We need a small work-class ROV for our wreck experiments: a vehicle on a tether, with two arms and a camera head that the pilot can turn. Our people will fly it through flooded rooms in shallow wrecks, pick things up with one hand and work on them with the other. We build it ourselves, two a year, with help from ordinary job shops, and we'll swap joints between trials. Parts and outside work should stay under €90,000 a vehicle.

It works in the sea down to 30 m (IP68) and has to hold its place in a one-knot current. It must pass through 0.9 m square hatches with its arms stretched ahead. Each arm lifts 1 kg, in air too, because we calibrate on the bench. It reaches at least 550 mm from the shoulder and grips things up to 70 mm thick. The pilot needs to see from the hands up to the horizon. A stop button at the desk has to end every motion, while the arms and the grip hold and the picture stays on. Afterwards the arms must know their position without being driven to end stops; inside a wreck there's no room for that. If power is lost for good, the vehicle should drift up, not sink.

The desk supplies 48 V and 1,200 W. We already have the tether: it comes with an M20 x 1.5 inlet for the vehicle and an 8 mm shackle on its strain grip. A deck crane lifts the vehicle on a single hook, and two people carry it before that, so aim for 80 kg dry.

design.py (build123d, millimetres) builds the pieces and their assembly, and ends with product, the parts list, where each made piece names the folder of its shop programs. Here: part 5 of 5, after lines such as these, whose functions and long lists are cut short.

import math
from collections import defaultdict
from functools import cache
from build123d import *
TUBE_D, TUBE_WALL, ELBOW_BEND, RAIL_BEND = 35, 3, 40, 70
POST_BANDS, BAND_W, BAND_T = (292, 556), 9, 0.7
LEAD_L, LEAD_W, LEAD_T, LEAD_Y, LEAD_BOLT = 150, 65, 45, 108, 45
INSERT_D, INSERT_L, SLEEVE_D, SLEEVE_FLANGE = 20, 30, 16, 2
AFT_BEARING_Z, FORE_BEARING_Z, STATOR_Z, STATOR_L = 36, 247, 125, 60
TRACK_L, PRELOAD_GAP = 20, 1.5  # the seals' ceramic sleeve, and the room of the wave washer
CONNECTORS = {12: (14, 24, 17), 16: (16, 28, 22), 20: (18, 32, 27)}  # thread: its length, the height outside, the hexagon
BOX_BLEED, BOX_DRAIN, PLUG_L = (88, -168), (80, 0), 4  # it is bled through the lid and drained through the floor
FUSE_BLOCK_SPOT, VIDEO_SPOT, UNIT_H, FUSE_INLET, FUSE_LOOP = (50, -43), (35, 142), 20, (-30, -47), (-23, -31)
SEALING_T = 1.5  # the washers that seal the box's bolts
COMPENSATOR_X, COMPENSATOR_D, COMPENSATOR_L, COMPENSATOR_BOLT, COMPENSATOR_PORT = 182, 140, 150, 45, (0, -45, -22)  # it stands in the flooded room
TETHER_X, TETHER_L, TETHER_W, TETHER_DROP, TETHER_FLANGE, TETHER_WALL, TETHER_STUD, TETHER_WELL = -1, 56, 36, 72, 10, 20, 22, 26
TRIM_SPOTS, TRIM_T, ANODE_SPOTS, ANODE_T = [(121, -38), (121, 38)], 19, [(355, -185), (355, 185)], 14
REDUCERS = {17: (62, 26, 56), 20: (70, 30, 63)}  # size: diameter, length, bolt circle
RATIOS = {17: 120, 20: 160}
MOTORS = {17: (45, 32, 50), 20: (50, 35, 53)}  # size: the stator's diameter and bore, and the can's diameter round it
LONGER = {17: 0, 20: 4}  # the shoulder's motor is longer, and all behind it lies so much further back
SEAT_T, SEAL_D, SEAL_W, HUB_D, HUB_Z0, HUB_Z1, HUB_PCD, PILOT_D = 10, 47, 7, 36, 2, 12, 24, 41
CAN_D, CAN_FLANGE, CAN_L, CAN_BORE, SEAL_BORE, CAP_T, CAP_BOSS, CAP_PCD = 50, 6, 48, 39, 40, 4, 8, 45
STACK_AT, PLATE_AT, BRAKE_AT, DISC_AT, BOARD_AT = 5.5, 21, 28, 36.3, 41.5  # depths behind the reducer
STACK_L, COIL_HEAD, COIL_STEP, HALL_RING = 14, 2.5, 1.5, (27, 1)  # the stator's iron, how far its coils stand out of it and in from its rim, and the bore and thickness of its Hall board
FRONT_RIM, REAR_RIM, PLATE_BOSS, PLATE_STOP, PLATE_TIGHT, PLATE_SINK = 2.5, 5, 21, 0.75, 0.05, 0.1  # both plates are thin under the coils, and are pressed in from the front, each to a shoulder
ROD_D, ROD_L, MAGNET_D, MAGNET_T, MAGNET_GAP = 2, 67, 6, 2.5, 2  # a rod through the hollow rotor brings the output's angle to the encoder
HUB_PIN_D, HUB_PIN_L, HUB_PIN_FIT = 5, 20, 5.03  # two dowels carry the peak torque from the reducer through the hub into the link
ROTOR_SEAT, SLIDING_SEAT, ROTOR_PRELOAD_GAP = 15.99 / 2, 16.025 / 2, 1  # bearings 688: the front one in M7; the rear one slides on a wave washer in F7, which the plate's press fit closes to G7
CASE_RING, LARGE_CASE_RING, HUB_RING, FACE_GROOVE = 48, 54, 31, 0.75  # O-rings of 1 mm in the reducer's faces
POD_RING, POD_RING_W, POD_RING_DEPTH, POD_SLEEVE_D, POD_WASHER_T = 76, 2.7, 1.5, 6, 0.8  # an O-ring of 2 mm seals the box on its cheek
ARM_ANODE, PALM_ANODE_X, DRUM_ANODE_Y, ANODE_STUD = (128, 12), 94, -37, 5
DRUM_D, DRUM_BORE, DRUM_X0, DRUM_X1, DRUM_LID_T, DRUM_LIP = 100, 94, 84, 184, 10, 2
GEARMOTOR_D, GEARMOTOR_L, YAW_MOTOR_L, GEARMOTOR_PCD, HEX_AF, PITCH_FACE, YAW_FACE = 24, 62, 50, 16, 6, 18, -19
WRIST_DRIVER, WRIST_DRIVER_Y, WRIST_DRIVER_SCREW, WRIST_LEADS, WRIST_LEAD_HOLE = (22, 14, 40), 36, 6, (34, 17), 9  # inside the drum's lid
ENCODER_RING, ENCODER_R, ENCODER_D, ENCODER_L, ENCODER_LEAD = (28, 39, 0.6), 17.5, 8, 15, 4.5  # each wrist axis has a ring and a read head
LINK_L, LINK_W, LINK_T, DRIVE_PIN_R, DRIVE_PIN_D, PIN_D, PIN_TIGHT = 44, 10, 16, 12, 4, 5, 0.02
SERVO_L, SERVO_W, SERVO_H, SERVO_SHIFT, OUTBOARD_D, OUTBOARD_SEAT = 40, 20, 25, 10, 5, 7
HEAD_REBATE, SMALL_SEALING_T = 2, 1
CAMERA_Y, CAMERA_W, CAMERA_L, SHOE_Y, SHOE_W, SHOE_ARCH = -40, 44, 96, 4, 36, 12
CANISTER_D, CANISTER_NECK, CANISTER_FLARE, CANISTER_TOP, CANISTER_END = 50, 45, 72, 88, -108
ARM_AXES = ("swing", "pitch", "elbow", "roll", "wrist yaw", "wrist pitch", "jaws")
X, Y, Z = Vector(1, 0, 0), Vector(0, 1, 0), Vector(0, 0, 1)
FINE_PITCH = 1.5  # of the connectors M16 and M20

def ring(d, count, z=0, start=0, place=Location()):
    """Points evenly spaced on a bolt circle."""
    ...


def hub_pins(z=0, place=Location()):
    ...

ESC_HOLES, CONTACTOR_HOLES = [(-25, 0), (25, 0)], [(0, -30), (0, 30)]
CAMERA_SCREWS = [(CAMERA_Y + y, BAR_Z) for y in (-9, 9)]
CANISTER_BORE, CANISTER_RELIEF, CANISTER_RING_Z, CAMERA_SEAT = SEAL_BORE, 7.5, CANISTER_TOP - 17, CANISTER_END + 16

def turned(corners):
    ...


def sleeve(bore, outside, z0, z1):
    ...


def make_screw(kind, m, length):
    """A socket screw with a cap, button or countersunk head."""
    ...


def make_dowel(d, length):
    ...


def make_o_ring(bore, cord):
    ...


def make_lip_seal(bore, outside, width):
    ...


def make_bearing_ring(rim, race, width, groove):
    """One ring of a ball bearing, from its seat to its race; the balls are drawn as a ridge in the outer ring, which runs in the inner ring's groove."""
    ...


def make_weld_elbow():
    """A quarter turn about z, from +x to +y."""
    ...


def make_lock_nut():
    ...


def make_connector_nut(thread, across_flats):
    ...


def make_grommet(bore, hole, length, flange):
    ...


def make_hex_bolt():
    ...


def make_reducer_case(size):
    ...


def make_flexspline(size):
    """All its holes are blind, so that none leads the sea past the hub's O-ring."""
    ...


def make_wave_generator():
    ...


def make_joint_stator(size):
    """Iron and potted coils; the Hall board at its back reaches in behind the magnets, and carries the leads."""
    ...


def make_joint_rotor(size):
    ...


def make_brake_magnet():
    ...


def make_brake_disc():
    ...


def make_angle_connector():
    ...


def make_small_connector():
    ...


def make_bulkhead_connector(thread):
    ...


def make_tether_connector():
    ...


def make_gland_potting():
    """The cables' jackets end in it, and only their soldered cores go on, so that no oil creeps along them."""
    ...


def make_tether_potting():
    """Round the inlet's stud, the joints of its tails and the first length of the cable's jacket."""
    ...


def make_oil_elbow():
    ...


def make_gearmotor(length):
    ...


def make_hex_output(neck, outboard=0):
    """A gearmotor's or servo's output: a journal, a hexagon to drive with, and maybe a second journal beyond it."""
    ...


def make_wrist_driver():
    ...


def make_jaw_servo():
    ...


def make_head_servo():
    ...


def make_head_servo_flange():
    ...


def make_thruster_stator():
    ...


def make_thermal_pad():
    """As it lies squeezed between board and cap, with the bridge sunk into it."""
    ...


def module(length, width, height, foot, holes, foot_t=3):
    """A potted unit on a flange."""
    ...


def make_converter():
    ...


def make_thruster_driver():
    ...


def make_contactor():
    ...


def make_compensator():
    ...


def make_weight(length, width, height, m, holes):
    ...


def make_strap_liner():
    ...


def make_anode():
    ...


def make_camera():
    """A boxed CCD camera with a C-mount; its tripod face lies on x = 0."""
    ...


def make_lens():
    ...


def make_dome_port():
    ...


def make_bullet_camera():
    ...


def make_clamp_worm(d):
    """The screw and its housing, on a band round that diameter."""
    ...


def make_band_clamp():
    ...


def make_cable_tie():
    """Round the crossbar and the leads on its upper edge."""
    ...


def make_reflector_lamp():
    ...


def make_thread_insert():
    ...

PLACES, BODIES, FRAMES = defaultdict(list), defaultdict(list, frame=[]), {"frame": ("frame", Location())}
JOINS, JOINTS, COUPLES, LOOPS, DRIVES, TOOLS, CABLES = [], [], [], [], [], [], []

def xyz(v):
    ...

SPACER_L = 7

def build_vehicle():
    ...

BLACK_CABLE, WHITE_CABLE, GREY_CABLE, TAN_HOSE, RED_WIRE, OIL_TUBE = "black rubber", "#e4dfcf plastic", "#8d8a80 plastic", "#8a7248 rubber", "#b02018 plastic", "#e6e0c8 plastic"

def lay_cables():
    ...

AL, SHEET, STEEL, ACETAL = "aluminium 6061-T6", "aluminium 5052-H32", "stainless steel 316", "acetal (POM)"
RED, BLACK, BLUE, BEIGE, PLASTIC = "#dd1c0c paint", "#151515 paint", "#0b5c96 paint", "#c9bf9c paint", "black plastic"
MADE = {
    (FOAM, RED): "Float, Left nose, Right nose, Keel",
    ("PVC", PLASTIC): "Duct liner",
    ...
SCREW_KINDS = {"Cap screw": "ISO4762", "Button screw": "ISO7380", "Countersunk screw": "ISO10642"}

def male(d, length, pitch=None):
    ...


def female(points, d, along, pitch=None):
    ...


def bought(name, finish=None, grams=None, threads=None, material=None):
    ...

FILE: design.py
def catalogue():
    """Each bought piece: its shape and what the buyer needs to know."""
    bright, rubber, hub_threads = "stainless steel", "black rubber", female(ring(HUB_PCD, 6, HUB_Z0), 4, -Z * 11)
    thruster_motor, connector, post_clamp = "frameless brushless motor 60 x 76, 48 V 250 W, 1.5 N m at 6 A, with Hall sensors", "#4a3f2c plastic", "worm-drive hose clamp 25 to 40"
    brake, gearmotor = "spring-applied brake 32 x 10, 24 V 4 W, 0.3 N m", "flat brushless gear motor 24 x 62 in a sealed 316 case, 24 V 9 W, four planetary stages 400:1, 3 N m, with Hall sensors"
    yaw_motor = "flat brushless gear motor 24 x 50 in a sealed 316 case, 24 V 9 W, three planetary stages 200:1, 1.7 N m, with Hall sensors"
    jaw_servo, head_servo = "waterproof low-profile CAN servo with a self-locking worm stage, 24 V 12 W, 2.5 N m", "sealed servo actuator 62 x 50, 24 V 15 W, 100:1, 7 N m, with encoder and CAN driver"
    resin = "two-part polyurethane potting resin for sea water and oil"
    parts = {
        "Brake magnet": (make_brake_magnet(), bought(brake, "blackened steel", 36)),
        "Brake disc": (make_brake_disc(), bought(brake, "steel", 5)),
        "Encoder magnet": (sleeve(ROD_D + 0.04, MAGNET_D, 0, MAGNET_T), bought("ring magnet 6 x 2 x 2.5, magnetised across", "chrome", 0.5)),
        "Rotor bearing outer": (make_bearing_ring(16, 10.7, 5, 0.5), bought("BEARING 688")),
        "Rotor bearing inner": (make_bearing_ring(8, 10.6, 5, 0.5), bought("BEARING 688")),
        "Thruster bearing outer": (make_bearing_ring(28, 17.2, 8, 1), bought("BEARING 6001")),
        "Thruster bearing inner": (make_bearing_ring(12, 17.1, 8, 1), bought("BEARING 6001")),
        "Thruster stator": (make_thruster_stator(), bought(thruster_motor, "copper", 760)),
        "Thruster rotor": (sleeve(16.04, 35, STATOR_Z, STATOR_Z + STATOR_L), bought(thruster_motor, "steel", 330)),
        "Weld elbow": (make_weld_elbow(), bought("butt-weld elbow 90 degrees, 35 x 3, R40", BLACK, 51, material=AL)),
        "Driver spacer": (sleeve(2.7, 4.5, 0, BOARD_AT - BRAKE_AT - 8), bought("nylon spacer 2.7 x 4.5 x 5.5", "white plastic", material="PA6")),
        "Thermal pad": (make_thermal_pad(), bought("soft self-adhesive silicone gap pad 12 x 8 x 6, 6 W/mK, insulating", rubber, 1.7, material="silicone")),
        "Board spacer": (sleeve(3.2, 6, 0, SPACER_L), bought("nylon spacer 3.2 x 6 x 7", "white plastic", material="PA6")),
        "Drive O-ring": (make_o_ring(37.5, 1.5), bought("ORING 37.5x1.5", material="rubber NBR")),
        "Tilt O-ring": (make_o_ring(44.5, 1.5), bought("ORING 44.5x1.5", material="rubber NBR")),
        "Case O-ring": (make_o_ring(CASE_RING, 1), bought(f"ORING {CASE_RING}x1", material="rubber NBR")),
        "Large case O-ring": (make_o_ring(LARGE_CASE_RING, 1), bought(f"ORING {LARGE_CASE_RING}x1", material="rubber NBR")),
        "Hub O-ring": (make_o_ring(HUB_RING, 1), bought(f"ORING {HUB_RING}x1", material="rubber NBR")),
        "Lamp O-ring": (make_o_ring(47, 3), bought("ORING 47x3", material="rubber NBR")),
        "Strap liner": (make_strap_liner(), bought("self-adhesive rubber strip 20 x 2", rubber, 12, material="rubber EPDM")),
        "Camera cushion": (sleeve(25, 38.5, 0, CANISTER_TOP - 20 - CAMERA_SEAT - 56), bought("silicone sponge tube 25 x 38.5, cut 106 long", rubber, 22, material="silicone")),
        "Lead grommet": (make_grommet(2.6, 5, REAR_RIM, 6), bought("sleeve grommet for a 5 mm hole, bore 2.6", rubber, 0.2, material="silicone")),
        "Wrist grommet": (make_grommet(6, WRIST_LEAD_HOLE, DRUM_LID_T, 11), bought("sleeve grommet for a 9 mm hole, bore 6", rubber, 0.5, material="silicone")),
        "Small sealing washer": (sleeve(3, 6.3, 0, SMALL_SEALING_T), bought("bonded sealing washer M3, 6.3 x 1", rubber, 0.1, material="rubber NBR")),
        "Pinion bush": (sleeve(OUTBOARD_D + 0.08, OUTBOARD_SEAT + 0.04, 0, 4), bought("polymer plain bush 5 x 7 x 4", PLASTIC, 0.1, material=ACETAL)),
        "Seal sleeve": (sleeve(10.04, 12, 0, TRACK_L), bought("zirconia seal sleeve 10 x 12 x 20, ground without lead", "white plastic", 4)),
        "Wave washer": (sleeve(22, 27.5, 0, PRELOAD_GAP), bought("wave spring washer for a 28 mm bearing, 3 high when free, 160 N at 1.5", bright, 1, material="stainless spring steel 301")),
        "Rotor wave washer": (sleeve(12.5, 15.8, 0, ROTOR_PRELOAD_GAP), bought("wave spring washer for a 16 mm bearing, 1.8 high when free, 20 N at 1", bright, 0.1, material="stainless spring steel 301")),
        "Pod O-ring": (make_o_ring(POD_RING, 2), bought(f"ORING {POD_RING}x2", material="rubber NBR")),
        "Gland potting": (make_gland_potting(), bought(resin, rubber, 8)),
        "Tether potting": (make_tether_potting(), bought(resin, rubber, 16)),
        "Encoder ring": (sleeve(*ENCODER_RING[:2], 0, ENCODER_RING[2]), bought("self-adhesive magnetic code ring 28 x 39 x 0.6, absolute", rubber, 1.3)),
        "Encoder head": (turned([(0, -ENCODER_L), (ENCODER_D / 2, -ENCODER_L, 0.3), (ENCODER_D / 2, 0, 0.3), (0, 0)]), bought("potted absolute magnetic encoder head 8 x 15, 5 V, SSI, with a moulded lead", PLASTIC, 2)),
        "Washer M4": (sleeve(4.3, 9, 0, POD_WASHER_T), bought("ISO7089 M4", bright, material=STEEL)),
        "Sealing washer": (sleeve(6, 12, 0, SEALING_T), bought("bonded sealing washer M6, 12 x 1.5", rubber, 0.5, material="rubber NBR")),
        "Thruster O-ring": (make_o_ring(56.5, 2), bought("ORING 56.5x2", material="rubber NBR")),
        "Hull O-ring": (make_o_ring(127, 3), bought("ORING 127x3", material="rubber NBR")),
        "Cable bush": (turned([(5, -27), (10.2, -27, 1), (10.2, 0), (13, 0), (13, 2, 0.8), (5, 2, 1)]), bought("cable grommet for a 20 mm hole, bore 10", rubber, 7, material="rubber CR")),
        "Joint seal": (make_lip_seal(HUB_D, SEAL_D, SEAL_W), bought("pressure shaft seal 36 x 47 x 7, 10 bar", rubber, 8, material="rubber NBR")),
        "Shaft seal": (make_lip_seal(12, 24, 7), bought("pressure shaft seal 12 x 24 x 7, 10 bar", rubber, 4, material="rubber NBR")),
        "Gearmotor": (make_gearmotor(GEARMOTOR_L), bought(gearmotor, bright, 150, female(ring(GEARMOTOR_PCD, 2), 3, -Z * 6))),
        "Yaw gearmotor": (make_gearmotor(YAW_MOTOR_L), bought(yaw_motor, bright, 120, female(ring(GEARMOTOR_PCD, 2), 3, -Z * 6))),
        "Yaw gearmotor output": (make_hex_output(4.5), bought(yaw_motor, bright, 8)),
        "Wrist driver": (make_wrist_driver(), bought("potted two-axis brushless driver 24 V 2 A, CAN, with two SSI encoder inputs", PLASTIC, 22, female([(x, 0, 0) for x in (-WRIST_DRIVER_SCREW, WRIST_DRIVER_SCREW)], 3, Z * 8))),
        "Gearmotor output": (make_hex_output(4.5), bought(gearmotor, bright, 8)),
        "Jaw servo": (make_jaw_servo(), bought(jaw_servo, PLASTIC, 55, female([(0, SERVO_SHIFT + y, -SERVO_H) for y in (-14, 14)], 3, Z * 6))),
        "Jaw servo output": (make_hex_output(0.5, 4.5), bought(jaw_servo, bright, 6)),
        "Head servo": (make_head_servo(), bought(head_servo, BLACK, 480, female(ring(REDUCERS[17][2], 4, 0, 45), 3, -Z * 8))),
        "Head servo flange": (make_head_servo_flange(), bought(head_servo, "steel", 130, hub_threads)),
        "Angle connector": (make_angle_connector(), bought("right-angle penetrator M8 with a moulded lead and a keyed in-line connector, 4 pins, 5 A", rubber, 10, male(8, CAP_BOSS))),
        "Small connector": (make_small_connector(), bought("bulkhead connector M8, 4 pins, 3 A, keyed", "#5a4634 plastic", 12, male(8, 8))),
        "Bulkhead connector": (make_bulkhead_connector(12), bought("bulkhead connector M12, 8 pins, 5 A each, keyed", connector, 45, male(12, CONNECTORS[12][0]))),
        "Thruster connector": (make_bulkhead_connector(16), bought("bulkhead connector M16 x 1.5, 3 pins of 20 A and 5 for signals, keyed", connector, 70, male(16, CONNECTORS[16][0], FINE_PITCH))),
        "Power connector": (make_bulkhead_connector(20), bought("bulkhead connector M20 x 1.5, 4 pins of 30 A and 8 for signals, keyed", connector, 110, male(20, CONNECTORS[20][0], FINE_PITCH))),
        "Connector nut": (make_connector_nut(12, 18), bought("ISO4035 M12", bright, material=STEEL)),
        "Thruster connector nut": (make_connector_nut(16, 24), bought("ISO4035 M16x1.5", bright, material=STEEL)),
        "Power connector nut": (make_connector_nut(20, 30), bought("ISO4035 M20x1.5", bright, material=STEEL)),
        "Tether connector": (make_tether_connector(), bought("power inlet 48 V 30 A: tether connector M20 x 1.5, 8 pins, two of them for 30 A, with locking sleeve", bright, 150, male(20, TETHER_STUD, FINE_PITCH))),
        "Depth sensor": (make_bulkhead_connector(12), bought("pressure transducer M12, 30 bar, 3.3 V", bright, 45, male(12, CONNECTORS[12][0]))),
        "Vent plug": (turned([(0, -12), (6, -12, 0.8), (6, 0), (8, 0), (8, 5, 1), (0, 5)]), bought("vacuum test plug M12", BLACK, 12, male(12, 12))),
        "Oil elbow": (make_oil_elbow(), bought("push-in elbow M5 for 5 mm tube", OIL_TUBE, 4, male(5, 5))),
        "Bleed plug": (turned([(0, -PLUG_L), (2.5, -PLUG_L, 0.4), (2.5, 0), (4, 0), (4, 3, 0.5), (0, 3)]), bought("screw plug M5 with O-ring", bright, 2, male(5, PLUG_L))),
        "Converter": (make_converter(), bought("half-brick DC-DC converter 48 V to 24 V, 500 W", "aluminium", 110)),
        "Thruster driver": (make_thruster_driver(), bought("potted brushless driver 48 V 15 A, CAN", BLUE, 180)),
        "Contactor": (make_contactor(), bought("sealed two-pole contactor 48 V 50 A, coil 24 V", PLASTIC, 190)),
        "Compensator": (make_compensator(), bought("oil compensator 1.2 l, 0.15 bar, with fill valve and relief valve at 0.25 bar", PLASTIC, 1250, female([(x, 0, 0) for x in (-COMPENSATOR_BOLT, COMPENSATOR_BOLT)], 6, Z * 12))),
        "Thruster fuse block": (module(40, 36, UNIT_H, (60, 36), ESC_HOLES), bought("fuse block for three blade fuses, 58 V 10 A", PLASTIC, 40)),
        "Video multiplexer": (module(40, 36, UNIT_H, (60, 36), ESC_HOLES), bought("potted four-channel video multiplexer with twisted-pair output, 24 V 2 W", PLASTIC, 50)),
        "Button anode": (turned([(0, -ANODE_STUD), (2, -ANODE_STUD, 0.4), (2, 0), (8, 0), (8, 5, 1.5), (0, 5)]), bought("zinc button anode 16 x 5 with an M4 stud", "zinc", 7, male(4, ANODE_STUD))),
        "Lead brick": (make_weight(LEAD_W, LEAD_L, LEAD_T, 8, (-LEAD_BOLT, LEAD_BOLT)), bought("coated lead brick 150 x 65 x 45 with two holes", BLACK, 4910)),
        "Trim weight": (make_weight(30, 70, TRIM_T, 6, (0,)), bought("coated lead trim weight 0.45 kg", BLACK, 450)),
        "Anode": (make_anode(), bought("zinc anode 44 x 14", "zinc", 120)),
        "Camera": (make_camera(), bought("waterproof CCD camera 12 to 24 V 3 W, C-mount", "#d8d2b8 paint", 260,
                                         female([(0, y - CAMERA_Y, 0) for y, _ in CAMERA_SCREWS], 4, X * 8) + female([(CAMERA_W / 2, 0, -16)], 25.4, Z * 5, 0.794))),
        "Lens": (make_lens(), bought("sealed C-mount lens 8 mm", BLACK, 140, male(25.4, 4, 0.794))),
        "Bullet camera": (make_bullet_camera(), bought("bullet camera 36 x 70, 12 to 24 V 2 W", BLACK, 90)),
        "Dome port": (make_dome_port(), bought("glass dome port 56", "clear", 35, material="glass")),
        "Band clamp": (make_band_clamp(), bought("worm-drive hose clamp 40 to 60", bright, 22)),
        "Post clamp": (sleeve(TUBE_D, TUBE_D + 2 * BAND_T, 0, BAND_W), bought(post_clamp, bright, 6) | {"flexible": True}),
        "Post clamp worm": (make_clamp_worm(TUBE_D), bought(post_clamp, bright, 12)),
        "Cable tie": (make_cable_tie(), bought("cable tie 140 x 4", "white plastic", 1, material="PA6")),
        "Reflector lamp": (make_reflector_lamp(), bought("sealed LED reflector lamp MR16, 24 V 5 W", "chrome", 45)),
        "Thread insert": (make_thread_insert(), bought("INSERT M6x8")),
        "Washer M6": (sleeve(6.4, 12, 0, 1.6), bought("ISO7089 M6", bright, material=STEEL)),
        "Washer M8": (sleeve(8.4, 16, 0, 1.6), bought("ISO7089 M8", bright, material=STEEL)),
        "Propeller nut": (make_lock_nut(), bought("ISO7040 M8", bright, material=STEEL)),
        "Hexagon bolt M8x16": (make_hex_bolt(), bought("ISO4017 M8x16", bright, material=STEEL)),
    }
    for size, grade, rating, grams in ((20, "Large", "45 W, 0.32 N m", (460, 130, 60, 135, 55)), (17, "Small", "30 W, 0.23 N m", (280, 125, 55, 85, 40))):
        reducer = f"strain wave reducer size {size}, {RATIOS[size]}:1, with cross-roller bearing, sea-water build: case and flange of 316, blind holes"
        motor = f"frameless brushless motor {MOTORS[size][0]} x {STACK_L + LONGER[size] + 2 * COIL_HEAD:g}, 24 V {rating}, with Hall sensors and rotor hub"
        parts[f"{grade} stator"] = make_joint_stator(size), bought(motor, "copper", grams[3])
        parts[f"{grade} rotor"] = make_joint_rotor(size), bought(motor, "steel", grams[4])
        parts[f"{grade} reducer case"] = make_reducer_case(size), bought(reducer, bright, grams[0], material=STEEL)
        parts[f"{grade} flexspline"] = make_flexspline(size), bought(reducer, bright, grams[1], hub_threads)
        parts[f"{grade} wave generator"] = make_wave_generator(), bought(reducer, "steel", grams[2])
    for name in PLACES:
        kind, _, size = name.rpartition(" ")
        if kind in SCREW_KINDS:
            m, length = map(float, size[1:].split("x"))
            parts[name] = make_screw(SCREW_KINDS[kind], m, length), bought(f"{SCREW_KINDS[kind]} {size}", bright, material=STEEL)
        elif kind == "Dowel":
            parts[name] = make_dowel(*map(float, size.split("x"))), bought(f"ISO2338 {size}", bright, material=STEEL)
    return parts


def folder(name):
    return name.lower().replace(" ", "_")


def show_step(turns, right, left, head, seconds):
    move = {"right propeller": 720 * turns, "left propeller": -720 * turns, "lift propeller": 540 * turns, "head pan": head[0], "head tilt": head[1]}
    return {"move": move | {f"{side} {axis}": angle for side, pose in (("right", right), ("left", left)) for axis, angle in zip(ARM_AXES, pose)}, "seconds": seconds}


if __name__ == "__main__":
    order = build_vehicle()
    lay_cables()
    shapes, pieces = {}, {}
    for (material, finish), names in MADE.items():
        for name in names.split(", "):
            shapes[name], pieces[name] = globals()["make_" + folder(name)](), {"folder": folder(name), "material": material, "finish": finish}
    for name, (shape, facts) in catalogue().items():
        shapes[name], pieces[name] = shape, facts
    pieces["Float insert"]["threads"] = female([(0, 0, 0)], 8, Z * INSERT_L)

    def copies(name):
        return [place * shapes[name] for place in PLACES[name]]

    assembly = Compound(children=[
        *copies("Bottom deck"),  # Bottom deck
        *copies("Bow tube"),  # Bow tube
        *copies("Skid"),  # Skid
        *copies("Stern post"),  # Stern post
        *copies("Side rail"),  # Side rail
        *copies("Knee gusset"),  # Knee gusset
        *copies("Top deck"),  # Top deck
        *copies("Lifting post"),  # Lifting post
        *copies("Saddle"),  # Saddle
        *copies("Pressure tube"),  # Pressure tube
        *copies("End dome"),  # End dome
        *copies("Board tray"),  # Board tray
        *copies("Controller board"),  # Controller board
        *copies("Hull strap"),  # Hull strap
        *copies("Box trough"),  # Box trough
        *copies("Box end"),  # Box end
        *copies("Rear box end"),  # Rear box end
        *copies("Box rim"),  # Box rim
        *copies("Box chassis"),  # Box chassis
        *copies("Fuse board"),  # Fuse board
        *copies("Box gasket"),  # Box gasket
        *copies("Box lid"),  # Box lid
        *copies("Keel"),  # Keel
        *copies("Keel sleeve"),  # Keel sleeve
        *copies("Thruster body"),  # Thruster body
        *copies("Thruster tail"),  # Thruster tail
        *copies("Thruster shaft"),  # Thruster shaft
        *copies("Thruster cap"),  # Thruster cap
        *copies("Shroud"),  # Shroud
        *copies("Guard spoke"),  # Guard spoke
        *copies("Large guard ring"),  # Large guard ring
        *copies("Middle guard ring"),  # Middle guard ring
        *copies("Small guard ring"),  # Small guard ring
        *copies("Right propeller"),  # Right propeller
        *copies("Thruster pylon"),  # Thruster pylon
        *copies("Thruster nose"),  # Thruster nose
        *copies("Left propeller"),  # Left propeller
        *copies("Duct clamp"),  # Duct clamp
        *copies("Tether block"),  # Tether block
        *copies("Arm beam"),  # Arm beam
        *copies("Large motor housing"),  # Large motor housing
        *copies("Large rotor shaft"),  # Large rotor shaft
        *copies("Large front plate"),  # Large front plate
        *copies("Sense rod"),  # Sense rod
        *copies("Bearing plate"),  # Bearing plate
        *copies("Driver board"),  # Driver board
        *copies("Drive cap"),  # Drive cap
        *copies("Output hub"),  # Output hub
        *copies("Forearm drum"),  # Forearm drum
        *copies("Small motor housing"),  # Small motor housing
        *copies("Small rotor shaft"),  # Small rotor shaft
        *copies("Small front plate"),  # Small front plate
        *copies("Cross plate"),  # Cross plate
        *copies("Elbow knuckle"),  # Elbow knuckle
        *copies("Wrist block"),  # Wrist block
        *copies("Pinion"),  # Pinion
        *copies("Pitch bush"),  # Pitch bush
        *copies("Palm"),  # Palm
        *copies("Finger"),  # Finger
        *copies("Jaw pad"),  # Jaw pad
        *copies("Jaw link"),  # Jaw link
        *copies("Jaw bush"),  # Jaw bush
        *copies("Crank bush"),  # Crank bush
        *copies("Pin sleeve"),  # Pin sleeve
        *copies("Jaw gear"),  # Jaw gear
        *copies("Palm cover"),  # Palm cover
        *copies("Wrist hub"),  # Wrist hub
        *copies("Wrist journal"),  # Wrist journal
        *copies("Fork cheek"),  # Fork cheek
        *copies("Yaw gear"),  # Yaw gear
        *copies("Yaw bush"),  # Yaw bush
        *copies("Yaw trunnion"),  # Yaw trunnion
        *copies("Drum lid"),  # Drum lid
        *copies("Drive cheek"),  # Drive cheek
        *copies("Right upper arm"),  # Right upper arm
        *copies("Shoulder bush"),  # Shoulder bush
        *copies("Idler cheek"),  # Idler cheek
        *copies("Shoulder trunnion"),  # Shoulder trunnion
        *copies("Shoulder top"),  # Shoulder top
        *copies("Shoulder pod"),  # Shoulder pod
        *copies("Pod sleeve"),  # Pod sleeve
        *copies("Lid gasket"),  # Lid gasket
        *copies("Pod lid"),  # Pod lid
        *copies("Plate gasket"),  # Plate gasket
        *copies("Pod plate"),  # Pod plate
        *copies("Gland plate"),  # Gland plate
        *copies("Pod gland"),  # Pod gland
        *copies("Elbow cap"),  # Elbow cap
        *copies("Elbow cheek"),  # Elbow cheek
        *copies("Elbow bush"),  # Elbow bush
        *copies("Long cover"),  # Long cover
        *copies("Short cover"),  # Short cover
        *copies("Under cover"),  # Under cover
        *copies("Left upper arm"),  # Left upper arm
        *copies("Float"),  # Float
        *copies("Duct liner"),  # Duct liner
        *copies("Float insert"),  # Float insert
        *copies("Right nose"),  # Right nose
        *copies("Left nose"),  # Left nose
        *copies("Head boom"),  # Head boom
        *copies("Head housing"),  # Head housing
        *copies("Head side"),  # Head side
        *copies("Head gasket"),  # Head gasket
        *copies("Tilt bearing"),  # Tilt bearing
        *copies("Tilt journal"),  # Tilt journal
        *copies("Pan foot"),  # Pan foot
        *copies("Crossbar"),  # Crossbar
        *copies("Bar spacer"),  # Bar spacer
        *copies("Camera shoe"),  # Camera shoe
        *copies("Tilt table"),  # Tilt table
        *copies("Canister"),  # Canister
        *copies("Canister cap"),  # Canister cap
        *copies("Canister clamp"),  # Canister clamp
        *copies("Lamp body"),  # Lamp body
        *copies("Lamp knob"),  # Lamp knob
        *copies("Weld elbow"),  # Weld elbow
        *copies("Trim weight"),  # Trim weight
        *copies("Anode"),  # Anode
        *copies("Button anode"),  # Button anode
        *copies("Post clamp"),  # Post clamp
        *copies("Post clamp worm"),  # Post clamp worm
        *copies("Cable tie"),  # Cable tie
        *copies("Hull O-ring"),  # Hull O-ring
        *copies("Power connector"),  # Power connector
        *copies("Depth sensor"),  # Depth sensor
        *copies("Vent plug"),  # Vent plug
        *copies("Converter"),  # Converter
        *copies("Board spacer"),  # Board spacer
        *copies("Strap liner"),  # Strap liner
        *copies("Bulkhead connector"),  # Bulkhead connector
        *copies("Oil elbow"),  # Oil elbow
        *copies("Bleed plug"),  # Bleed plug
        *copies("Connector nut"),  # Connector nut
        *copies("Thruster connector"),  # Thruster connector
        *copies("Thruster connector nut"),  # Thruster connector nut
        *copies("Power connector nut"),  # Power connector nut
        *copies("Sealing washer"),  # Sealing washer
        *copies("Small sealing washer"),  # Small sealing washer
        *copies("Thruster driver"),  # Thruster driver
        *copies("Contactor"),  # Contactor
        *copies("Thruster fuse block"),  # Thruster fuse block
        *copies("Video multiplexer"),  # Video multiplexer
        *copies("Lead brick"),  # Lead brick
        *copies("Washer M8"),  # Washer M8
        *copies("Thruster stator"),  # Thruster stator
        *copies("Thruster bearing outer"),  # Thruster bearing outer
        *copies("Thruster bearing inner"),  # Thruster bearing inner
        *copies("Shaft seal"),  # Shaft seal
        *copies("Seal sleeve"),  # Seal sleeve
        *copies("Wave washer"),  # Wave washer
        *copies("Thruster O-ring"),  # Thruster O-ring
        *copies("Thruster rotor"),  # Thruster rotor
        *copies("Propeller nut"),  # Propeller nut
        *copies("Washer M6"),  # Washer M6
        *copies("Washer M4"),  # Washer M4
        *copies("Small connector"),  # Small connector
        *copies("Compensator"),  # Compensator
        *copies("Tether connector"),  # Tether connector
        *copies("Tether potting"),  # Tether potting
        *copies("Gland potting"),  # Gland potting
        *copies("Pod O-ring"),  # Pod O-ring
        *copies("Rotor bearing outer"),  # Rotor bearing outer
        *copies("Rotor bearing inner"),  # Rotor bearing inner
        *copies("Rotor wave washer"),  # Rotor wave washer
        *copies("Large stator"),  # Large stator
        *copies("Large rotor"),  # Large rotor
        *copies("Encoder magnet"),  # Encoder magnet
        *copies("Lead grommet"),  # Lead grommet
        *copies("Brake magnet"),  # Brake magnet
        *copies("Brake disc"),  # Brake disc
        *copies("Driver spacer"),  # Driver spacer
        *copies("Thermal pad"),  # Thermal pad
        *copies("Drive O-ring"),  # Drive O-ring
        *copies("Angle connector"),  # Angle connector
        *copies("Case O-ring"),  # Case O-ring
        *copies("Large case O-ring"),  # Large case O-ring
        *copies("Large reducer case"),  # Large reducer case
        *copies("Large flexspline"),  # Large flexspline
        *copies("Large wave generator"),  # Large wave generator
        *copies("Joint seal"),  # Joint seal
        *copies("Hub O-ring"),  # Hub O-ring
        *copies("Small stator"),  # Small stator
        *copies("Small rotor"),  # Small rotor
        *copies("Small reducer case"),  # Small reducer case
        *copies("Small flexspline"),  # Small flexspline
        *copies("Small wave generator"),  # Small wave generator
        *copies("Gearmotor"),  # Gearmotor
        *copies("Gearmotor output"),  # Gearmotor output
        *copies("Yaw gearmotor"),  # Yaw gearmotor
        *copies("Yaw gearmotor output"),  # Yaw gearmotor output
        *copies("Wrist driver"),  # Wrist driver
        *copies("Encoder ring"),  # Encoder ring
        *copies("Encoder head"),  # Encoder head
        *copies("Wrist grommet"),  # Wrist grommet
        *copies("Pinion bush"),  # Pinion bush
        *copies("Jaw servo"),  # Jaw servo
        *copies("Jaw servo output"),  # Jaw servo output
        *copies("Cable bush"),  # Cable bush
        *copies("Head servo"),  # Head servo
        *copies("Head servo flange"),  # Head servo flange
        *copies("Tilt O-ring"),  # Tilt O-ring
        *copies("Camera"),  # Camera
        *copies("Lens"),  # Lens
        *copies("Bullet camera"),  # Bullet camera
        *copies("Camera cushion"),  # Camera cushion
        *copies("Dome port"),  # Dome port
        *copies("Band clamp"),  # Band clamp
        *copies("Thread insert"),  # Thread insert
        *copies("Reflector lamp"),  # Reflector lamp
        *copies("Lamp O-ring"),  # Lamp O-ring
        *copies("Button screw M3x10"),  # Button screw M3x10
        *copies("Button screw M3x12"),  # Button screw M3x12
        *copies("Button screw M3x16"),  # Button screw M3x16
        *copies("Button screw M3x6"),  # Button screw M3x6
        *copies("Button screw M4x10"),  # Button screw M4x10
        *copies("Button screw M4x12"),  # Button screw M4x12
        *copies("Button screw M4x20"),  # Button screw M4x20
        *copies("Button screw M4x25"),  # Button screw M4x25
        *copies("Button screw M5x12"),  # Button screw M5x12
        *copies("Button screw M5x16"),  # Button screw M5x16
        *copies("Button screw M6x12"),  # Button screw M6x12
        *copies("Cap screw M2.5x20"),  # Cap screw M2.5x20
        *copies("Cap screw M2.5x8"),  # Cap screw M2.5x8
        *copies("Cap screw M3x12"),  # Cap screw M3x12
        *copies("Cap screw M3x16"),  # Cap screw M3x16
        *copies("Cap screw M3x35"),  # Cap screw M3x35
        *copies("Cap screw M3x40"),  # Cap screw M3x40
        *copies("Cap screw M3x45"),  # Cap screw M3x45
        *copies("Cap screw M4x10"),  # Cap screw M4x10
        *copies("Cap screw M4x12"),  # Cap screw M4x12
        *copies("Cap screw M4x20"),  # Cap screw M4x20
        *copies("Cap screw M4x25"),  # Cap screw M4x25
        *copies("Cap screw M4x30"),  # Cap screw M4x30
        *copies("Cap screw M4x50"),  # Cap screw M4x50
        *copies("Cap screw M5x16"),  # Cap screw M5x16
        *copies("Cap screw M5x20"),  # Cap screw M5x20
        *copies("Cap screw M5x25"),  # Cap screw M5x25
        *copies("Cap screw M5x30"),  # Cap screw M5x30
        *copies("Cap screw M6x16"),  # Cap screw M6x16
        *copies("Cap screw M6x20"),  # Cap screw M6x20
        *copies("Cap screw M6x25"),  # Cap screw M6x25
        *copies("Cap screw M6x50"),  # Cap screw M6x50
        *copies("Cap screw M8x20"),  # Cap screw M8x20
        *copies("Cap screw M8x25"),  # Cap screw M8x25
        *copies("Cap screw M8x40"),  # Cap screw M8x40
        *copies("Cap screw M8x55"),  # Cap screw M8x55
        *copies("Cap screw M8x70"),  # Cap screw M8x70
        *copies("Cap screw M8x90"),  # Cap screw M8x90
        *copies("Countersunk screw M3x10"),  # Countersunk screw M3x10
        *copies("Countersunk screw M3x16"),  # Countersunk screw M3x16
        *copies("Countersunk screw M3x8"),  # Countersunk screw M3x8
        *copies("Countersunk screw M4x16"),  # Countersunk screw M4x16
        *copies("Countersunk screw M6x20"),  # Countersunk screw M6x20
        *copies("Dowel 3x20"),  # Dowel 3x20
        *copies("Dowel 4x24"),  # Dowel 4x24
        *copies("Dowel 5x20"),  # Dowel 5x20
        *copies("Dowel 5x28"),  # Dowel 5x28
        *copies("Dowel 5x40"),  # Dowel 5x40
        *copies("Hexagon bolt M8x16"),  # Hexagon bolt M8x16
    ])

    product = {
        "name": "Snoop Dog wreck ROV with two manipulators",
        "yearly": 2,
        "pieces": pieces,
        "bodies": dict(BODIES),
        "joins": JOINS,
        "joints": JOINTS,
        "couples": COUPLES,
        "loops": LOOPS,
        "drives": DRIVES,
        "tools": TOOLS,
        "balances": True,  # with its oil it weighs 102 kg and displaces 100 l of sea water: about 7 N light, its buoyancy 100 above its weight
        "stands": False,  # nothing holds it: it hovers in the water, and on deck stands on its skids with the arms raised
        "cables": CABLES,
        "tolerances": {"Output hub": {"datums": [[HUB_D / 2 - 2, 0, HUB_Z0], [0, HUB_D / 2, (HUB_Z0 + HUB_Z1) / 2]],  # its dowels go into the drive's flange and the link at once
                                      "features": [{"at": xyz(p), "d": HUB_PIN_D - PIN_TIGHT, "position": 0.02} for p in hub_pins((HUB_Z0 + HUB_Z1) / 2)]}},
        "order": order,
        "show": [
            show_step(1, right=(-12, -14, -22, 0, 0, 0, 62), left=(12, -2, 7, -42, 41, 25, 60), head=(25, 40), seconds=1.6),
            show_step(2, right=(0, 0, 0, 0, 0, 0, 62), left=(18, 6, 22, -88, 88, 25, 60), head=(-20, 0), seconds=1.2),
            show_step(2, right=(0, 0, 0, 0, 0, 0, 6), left=(18, 6, 22, -88, 88, 25, 60), head=(-20, 0), seconds=0.6),
            show_step(3, right=(-4, 6, -72, 80, 25, -35, 6), left=(22, 10, 42, -132, 88, 45, 5), head=(-12, 8), seconds=1.6),
            show_step(4, right=(0, 0, 0, 0, 0, 0, 0), left=(0, 0, 0, 0, 0, 0, 0), head=(0, 0), seconds=1.4),
        ],
        "spec": {"grams": 80000, "volts": 48, "watts": 1200, "ip": 68},
    }
